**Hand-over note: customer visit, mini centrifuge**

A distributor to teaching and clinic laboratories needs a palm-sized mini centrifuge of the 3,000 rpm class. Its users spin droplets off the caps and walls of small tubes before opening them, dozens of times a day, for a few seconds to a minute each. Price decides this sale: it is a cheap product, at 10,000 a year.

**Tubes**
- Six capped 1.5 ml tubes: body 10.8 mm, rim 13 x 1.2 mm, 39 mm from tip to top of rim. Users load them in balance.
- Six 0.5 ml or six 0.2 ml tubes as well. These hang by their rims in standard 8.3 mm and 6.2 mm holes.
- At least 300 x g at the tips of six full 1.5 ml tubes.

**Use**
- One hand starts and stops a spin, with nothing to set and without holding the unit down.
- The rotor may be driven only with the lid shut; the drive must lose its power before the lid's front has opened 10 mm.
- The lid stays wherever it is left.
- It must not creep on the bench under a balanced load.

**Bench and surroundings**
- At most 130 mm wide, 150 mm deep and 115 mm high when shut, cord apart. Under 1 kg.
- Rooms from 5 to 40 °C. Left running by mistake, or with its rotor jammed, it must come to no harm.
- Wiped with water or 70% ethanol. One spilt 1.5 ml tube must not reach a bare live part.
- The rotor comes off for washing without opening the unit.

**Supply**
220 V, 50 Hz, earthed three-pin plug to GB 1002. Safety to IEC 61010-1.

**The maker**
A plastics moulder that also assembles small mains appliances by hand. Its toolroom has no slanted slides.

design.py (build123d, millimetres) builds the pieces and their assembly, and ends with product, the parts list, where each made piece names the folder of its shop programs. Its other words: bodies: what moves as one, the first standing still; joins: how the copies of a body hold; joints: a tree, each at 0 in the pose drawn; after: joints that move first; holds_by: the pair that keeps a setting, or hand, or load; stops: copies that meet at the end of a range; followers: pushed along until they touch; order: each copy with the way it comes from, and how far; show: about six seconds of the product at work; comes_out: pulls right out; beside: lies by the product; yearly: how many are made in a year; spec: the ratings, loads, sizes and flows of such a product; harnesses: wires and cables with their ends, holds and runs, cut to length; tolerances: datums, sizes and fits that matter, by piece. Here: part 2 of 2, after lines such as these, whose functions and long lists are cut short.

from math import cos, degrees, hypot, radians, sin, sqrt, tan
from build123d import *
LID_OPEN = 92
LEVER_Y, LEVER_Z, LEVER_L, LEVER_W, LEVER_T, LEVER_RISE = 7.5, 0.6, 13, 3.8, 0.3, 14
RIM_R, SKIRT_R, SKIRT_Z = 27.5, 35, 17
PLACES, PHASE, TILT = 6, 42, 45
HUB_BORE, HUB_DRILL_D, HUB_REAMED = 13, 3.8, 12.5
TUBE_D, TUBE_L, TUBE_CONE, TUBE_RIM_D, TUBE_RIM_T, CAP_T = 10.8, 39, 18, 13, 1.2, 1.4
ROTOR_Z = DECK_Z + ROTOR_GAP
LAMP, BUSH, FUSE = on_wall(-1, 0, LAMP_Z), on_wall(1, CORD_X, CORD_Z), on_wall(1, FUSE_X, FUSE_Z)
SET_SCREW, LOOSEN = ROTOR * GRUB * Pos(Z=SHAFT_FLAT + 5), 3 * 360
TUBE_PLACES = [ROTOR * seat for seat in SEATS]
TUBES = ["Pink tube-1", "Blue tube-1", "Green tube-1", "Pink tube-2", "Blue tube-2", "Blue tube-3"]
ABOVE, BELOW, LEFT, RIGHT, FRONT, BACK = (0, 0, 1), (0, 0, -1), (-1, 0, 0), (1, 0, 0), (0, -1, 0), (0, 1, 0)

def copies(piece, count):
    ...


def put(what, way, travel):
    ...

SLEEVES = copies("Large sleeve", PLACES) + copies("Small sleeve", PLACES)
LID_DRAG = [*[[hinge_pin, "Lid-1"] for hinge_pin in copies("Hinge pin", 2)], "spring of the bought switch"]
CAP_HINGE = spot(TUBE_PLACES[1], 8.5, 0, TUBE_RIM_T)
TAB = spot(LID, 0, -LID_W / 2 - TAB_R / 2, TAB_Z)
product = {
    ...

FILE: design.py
    "order": [
        {"put": ["Housing-1"]},
        put(["Label-1"], FRONT, 10),
        put(["Lamp-1", "Lamp lens-1"], LAMP.z_axis.direction, 20),
        put(["Lamp nut-1"], -LAMP.z_axis.direction, 15),
        put(["Fuse holder-1"], FUSE.z_axis.direction, 45),
        put(["Fuse nut-1"], -FUSE.z_axis.direction, 28),
        put(["Switch-1", "Switch lever-1"], ABOVE, 20),
        put(["Switch guard-1"], ABOVE, 20),
        put(["Shaft collar-1"], BELOW, 50),
        put(["Motor-1", "Motor shaft-1", "Motor fan-1"], BELOW, 70),
        *[put(copies(piece, 2), ABOVE, 25) for piece in ("Motor washer", "Wave washer", "Motor screw")],
        put(["Mains plug-1"], ABOVE, 60),
        put(["Strain relief-1"], BUSH.z_axis.direction, 15),  # it is closed on the cord and snaps in with it
        # The earth lugs go under their nuts while the plate is held off
        {"group": "base", "steps": [{"put": ["Base plate-1"]}, put(["Earth stud-1"], BELOW, 14),
                                    *[put([f"Earth {piece}-{i}"], ABOVE, 12) for i in (1, 2) for piece in ("washer", "nut")]]},
        put(["@base"], BELOW, 45),
        *[put(copies(piece, 4), BELOW, 45) for piece in ("Foot", "Foot spacer", "Foot washer", "Base screw")],
        {"group": "rotor", "steps": [{"put": ["Hub-1"]}, put(["Rotor-1"], ABOVE, 20)]},  # the rotor is moulded on, not pushed on
        put(["@rotor"], ABOVE, 20),
        put(["Set screw-1"], SET_SCREW.z_axis.direction, 10),
        put(["Lid-1"], ABOVE, 20),
        put(["Hinge pin-1"], LEFT, 20),
        put(["Hinge pin-2"], RIGHT, 20),
        *[put([tube], seat.z_axis.direction, TUBE_L) for tube, seat in zip(TUBES, TUBE_PLACES)],
        put([*SLEEVES, "Hex key-1"], ABOVE, 20),
    ],
    "spec": {
        "volts": 220, "watts": 30, "rpm": 3000, "rcf": 430, "grams": 850,  # nominal, at the tubes' tips; loaded, the motor slips to about 2750 rpm and 360 x g
        "work": [{"drive": "lid", "by": "finger", "out": "switch", "travel": LEVER_RISE - 1}],
        "mates": [["Rotor-1", "tube 1.5 hole"], ["Large sleeve-1", "tube 0.5 hole"], ["Small sleeve-1", "tube 0.2 hole"]],
        "wetted": TUBES, "meets": ["water", "ethanol"], "range_c": [5, 40],
        "acts": [
            {"act": "tube into hole", "joint": "tube 2", "from": TUBE_L, "to": 0, "grip": TUBES[1], "at": CAP_HINGE, "hold": "Rotor-1",
             "by": [[TUBES[1], "Rotor-1"]], "curve": [[TUBE_L, 0], [20, -0.005], [0, -0.005]], "source": "worked"},
            {"act": "turn the rotor to the next place", "joint": "motor", "from": 0, "to": 360 / PLACES, "grip": "Rotor-1", "at": [SKIRT_R, 0, ROTOR_Z + SKIRT_Z + 1], "hold": "Housing-1",
             "by": ["oil in the motor's bushes"], "curve": [[0, 1], [5, 0.6], [360 / PLACES, 0.6]], "source": "guessed"},
            {"act": "shut the lid to start", "joint": "lid", "from": 0, "to": LID_OPEN, "grip": "Lid-1", "at": TAB, "hold": "Housing-1",
             "by": LID_DRAG, "curve": [[0, 1.5], [20, 1.4], [60, 1.15], [89, 1.05], [LID_OPEN, 1.5]], "source": "worked"},
            {"act": "lift the lid to stop", "joint": "lid", "from": LID_OPEN, "to": 0, "grip": "Lid-1", "at": TAB, "hold": "Housing-1",
             "by": LID_DRAG, "curve": [[LID_OPEN, 1.3], [89, 1.75], [60, 1.65], [20, 1.4], [0, 1.3]], "source": "worked"},
            {"act": "tube from hole", "joint": "tube 2", "from": 0, "to": TUBE_L, "grip": TUBES[1], "at": CAP_HINGE, "hold": "Rotor-1",
             "by": [[TUBES[1], "Rotor-1"]], "curve": [[0, 0.02], [20, 0.01], [TUBE_L, 0.01]], "source": "worked"},
            {"act": "loosen the set screw", "joint": "set screw", "from": 0, "to": LOOSEN, "grip": "Set screw-1", "at": SET_SCREW.position, "hold": "Rotor-1",
             "by": [["Set screw-1", "Motor shaft-1"], "Hex key-1"], "curve": [[0, 250], [20, 30], [LOOSEN, 30]], "source": "usual for M3; the patch's drag is guessed"},
            {"act": "lift the rotor off for cleaning", "joint": "rotor off", "from": 0, "to": HUB_BORE, "grip": "Rotor-1", "at": [SKIRT_R, 0, ROTOR_Z + SKIRT_Z + 1], "hold": "Housing-1",
             "by": [["Hub-1", "Motor shaft-1"]], "curve": [[0, 0.5], [2, 0.4], [HUB_BORE, 0.35]], "source": "worked"},
        ],
    },
    "show": [
        {"light": True, "seconds": 0.3},
        {"move": {"lid": LID_OPEN}, "seconds": 1.3},
        {"move": {"motor": 2160}, "seconds": 3, "steady": True},
        {"move": {"lid": LID_OPEN - 3, "motor": 2340}, "seconds": 0.25, "steady": True},
        {"move": {"lid": 0, "motor": 2880}, "seconds": 1.4},  # the rotor coasts down; the show is hurried, as users must wait with the lid ajar until the rotor stands still
    ],
}
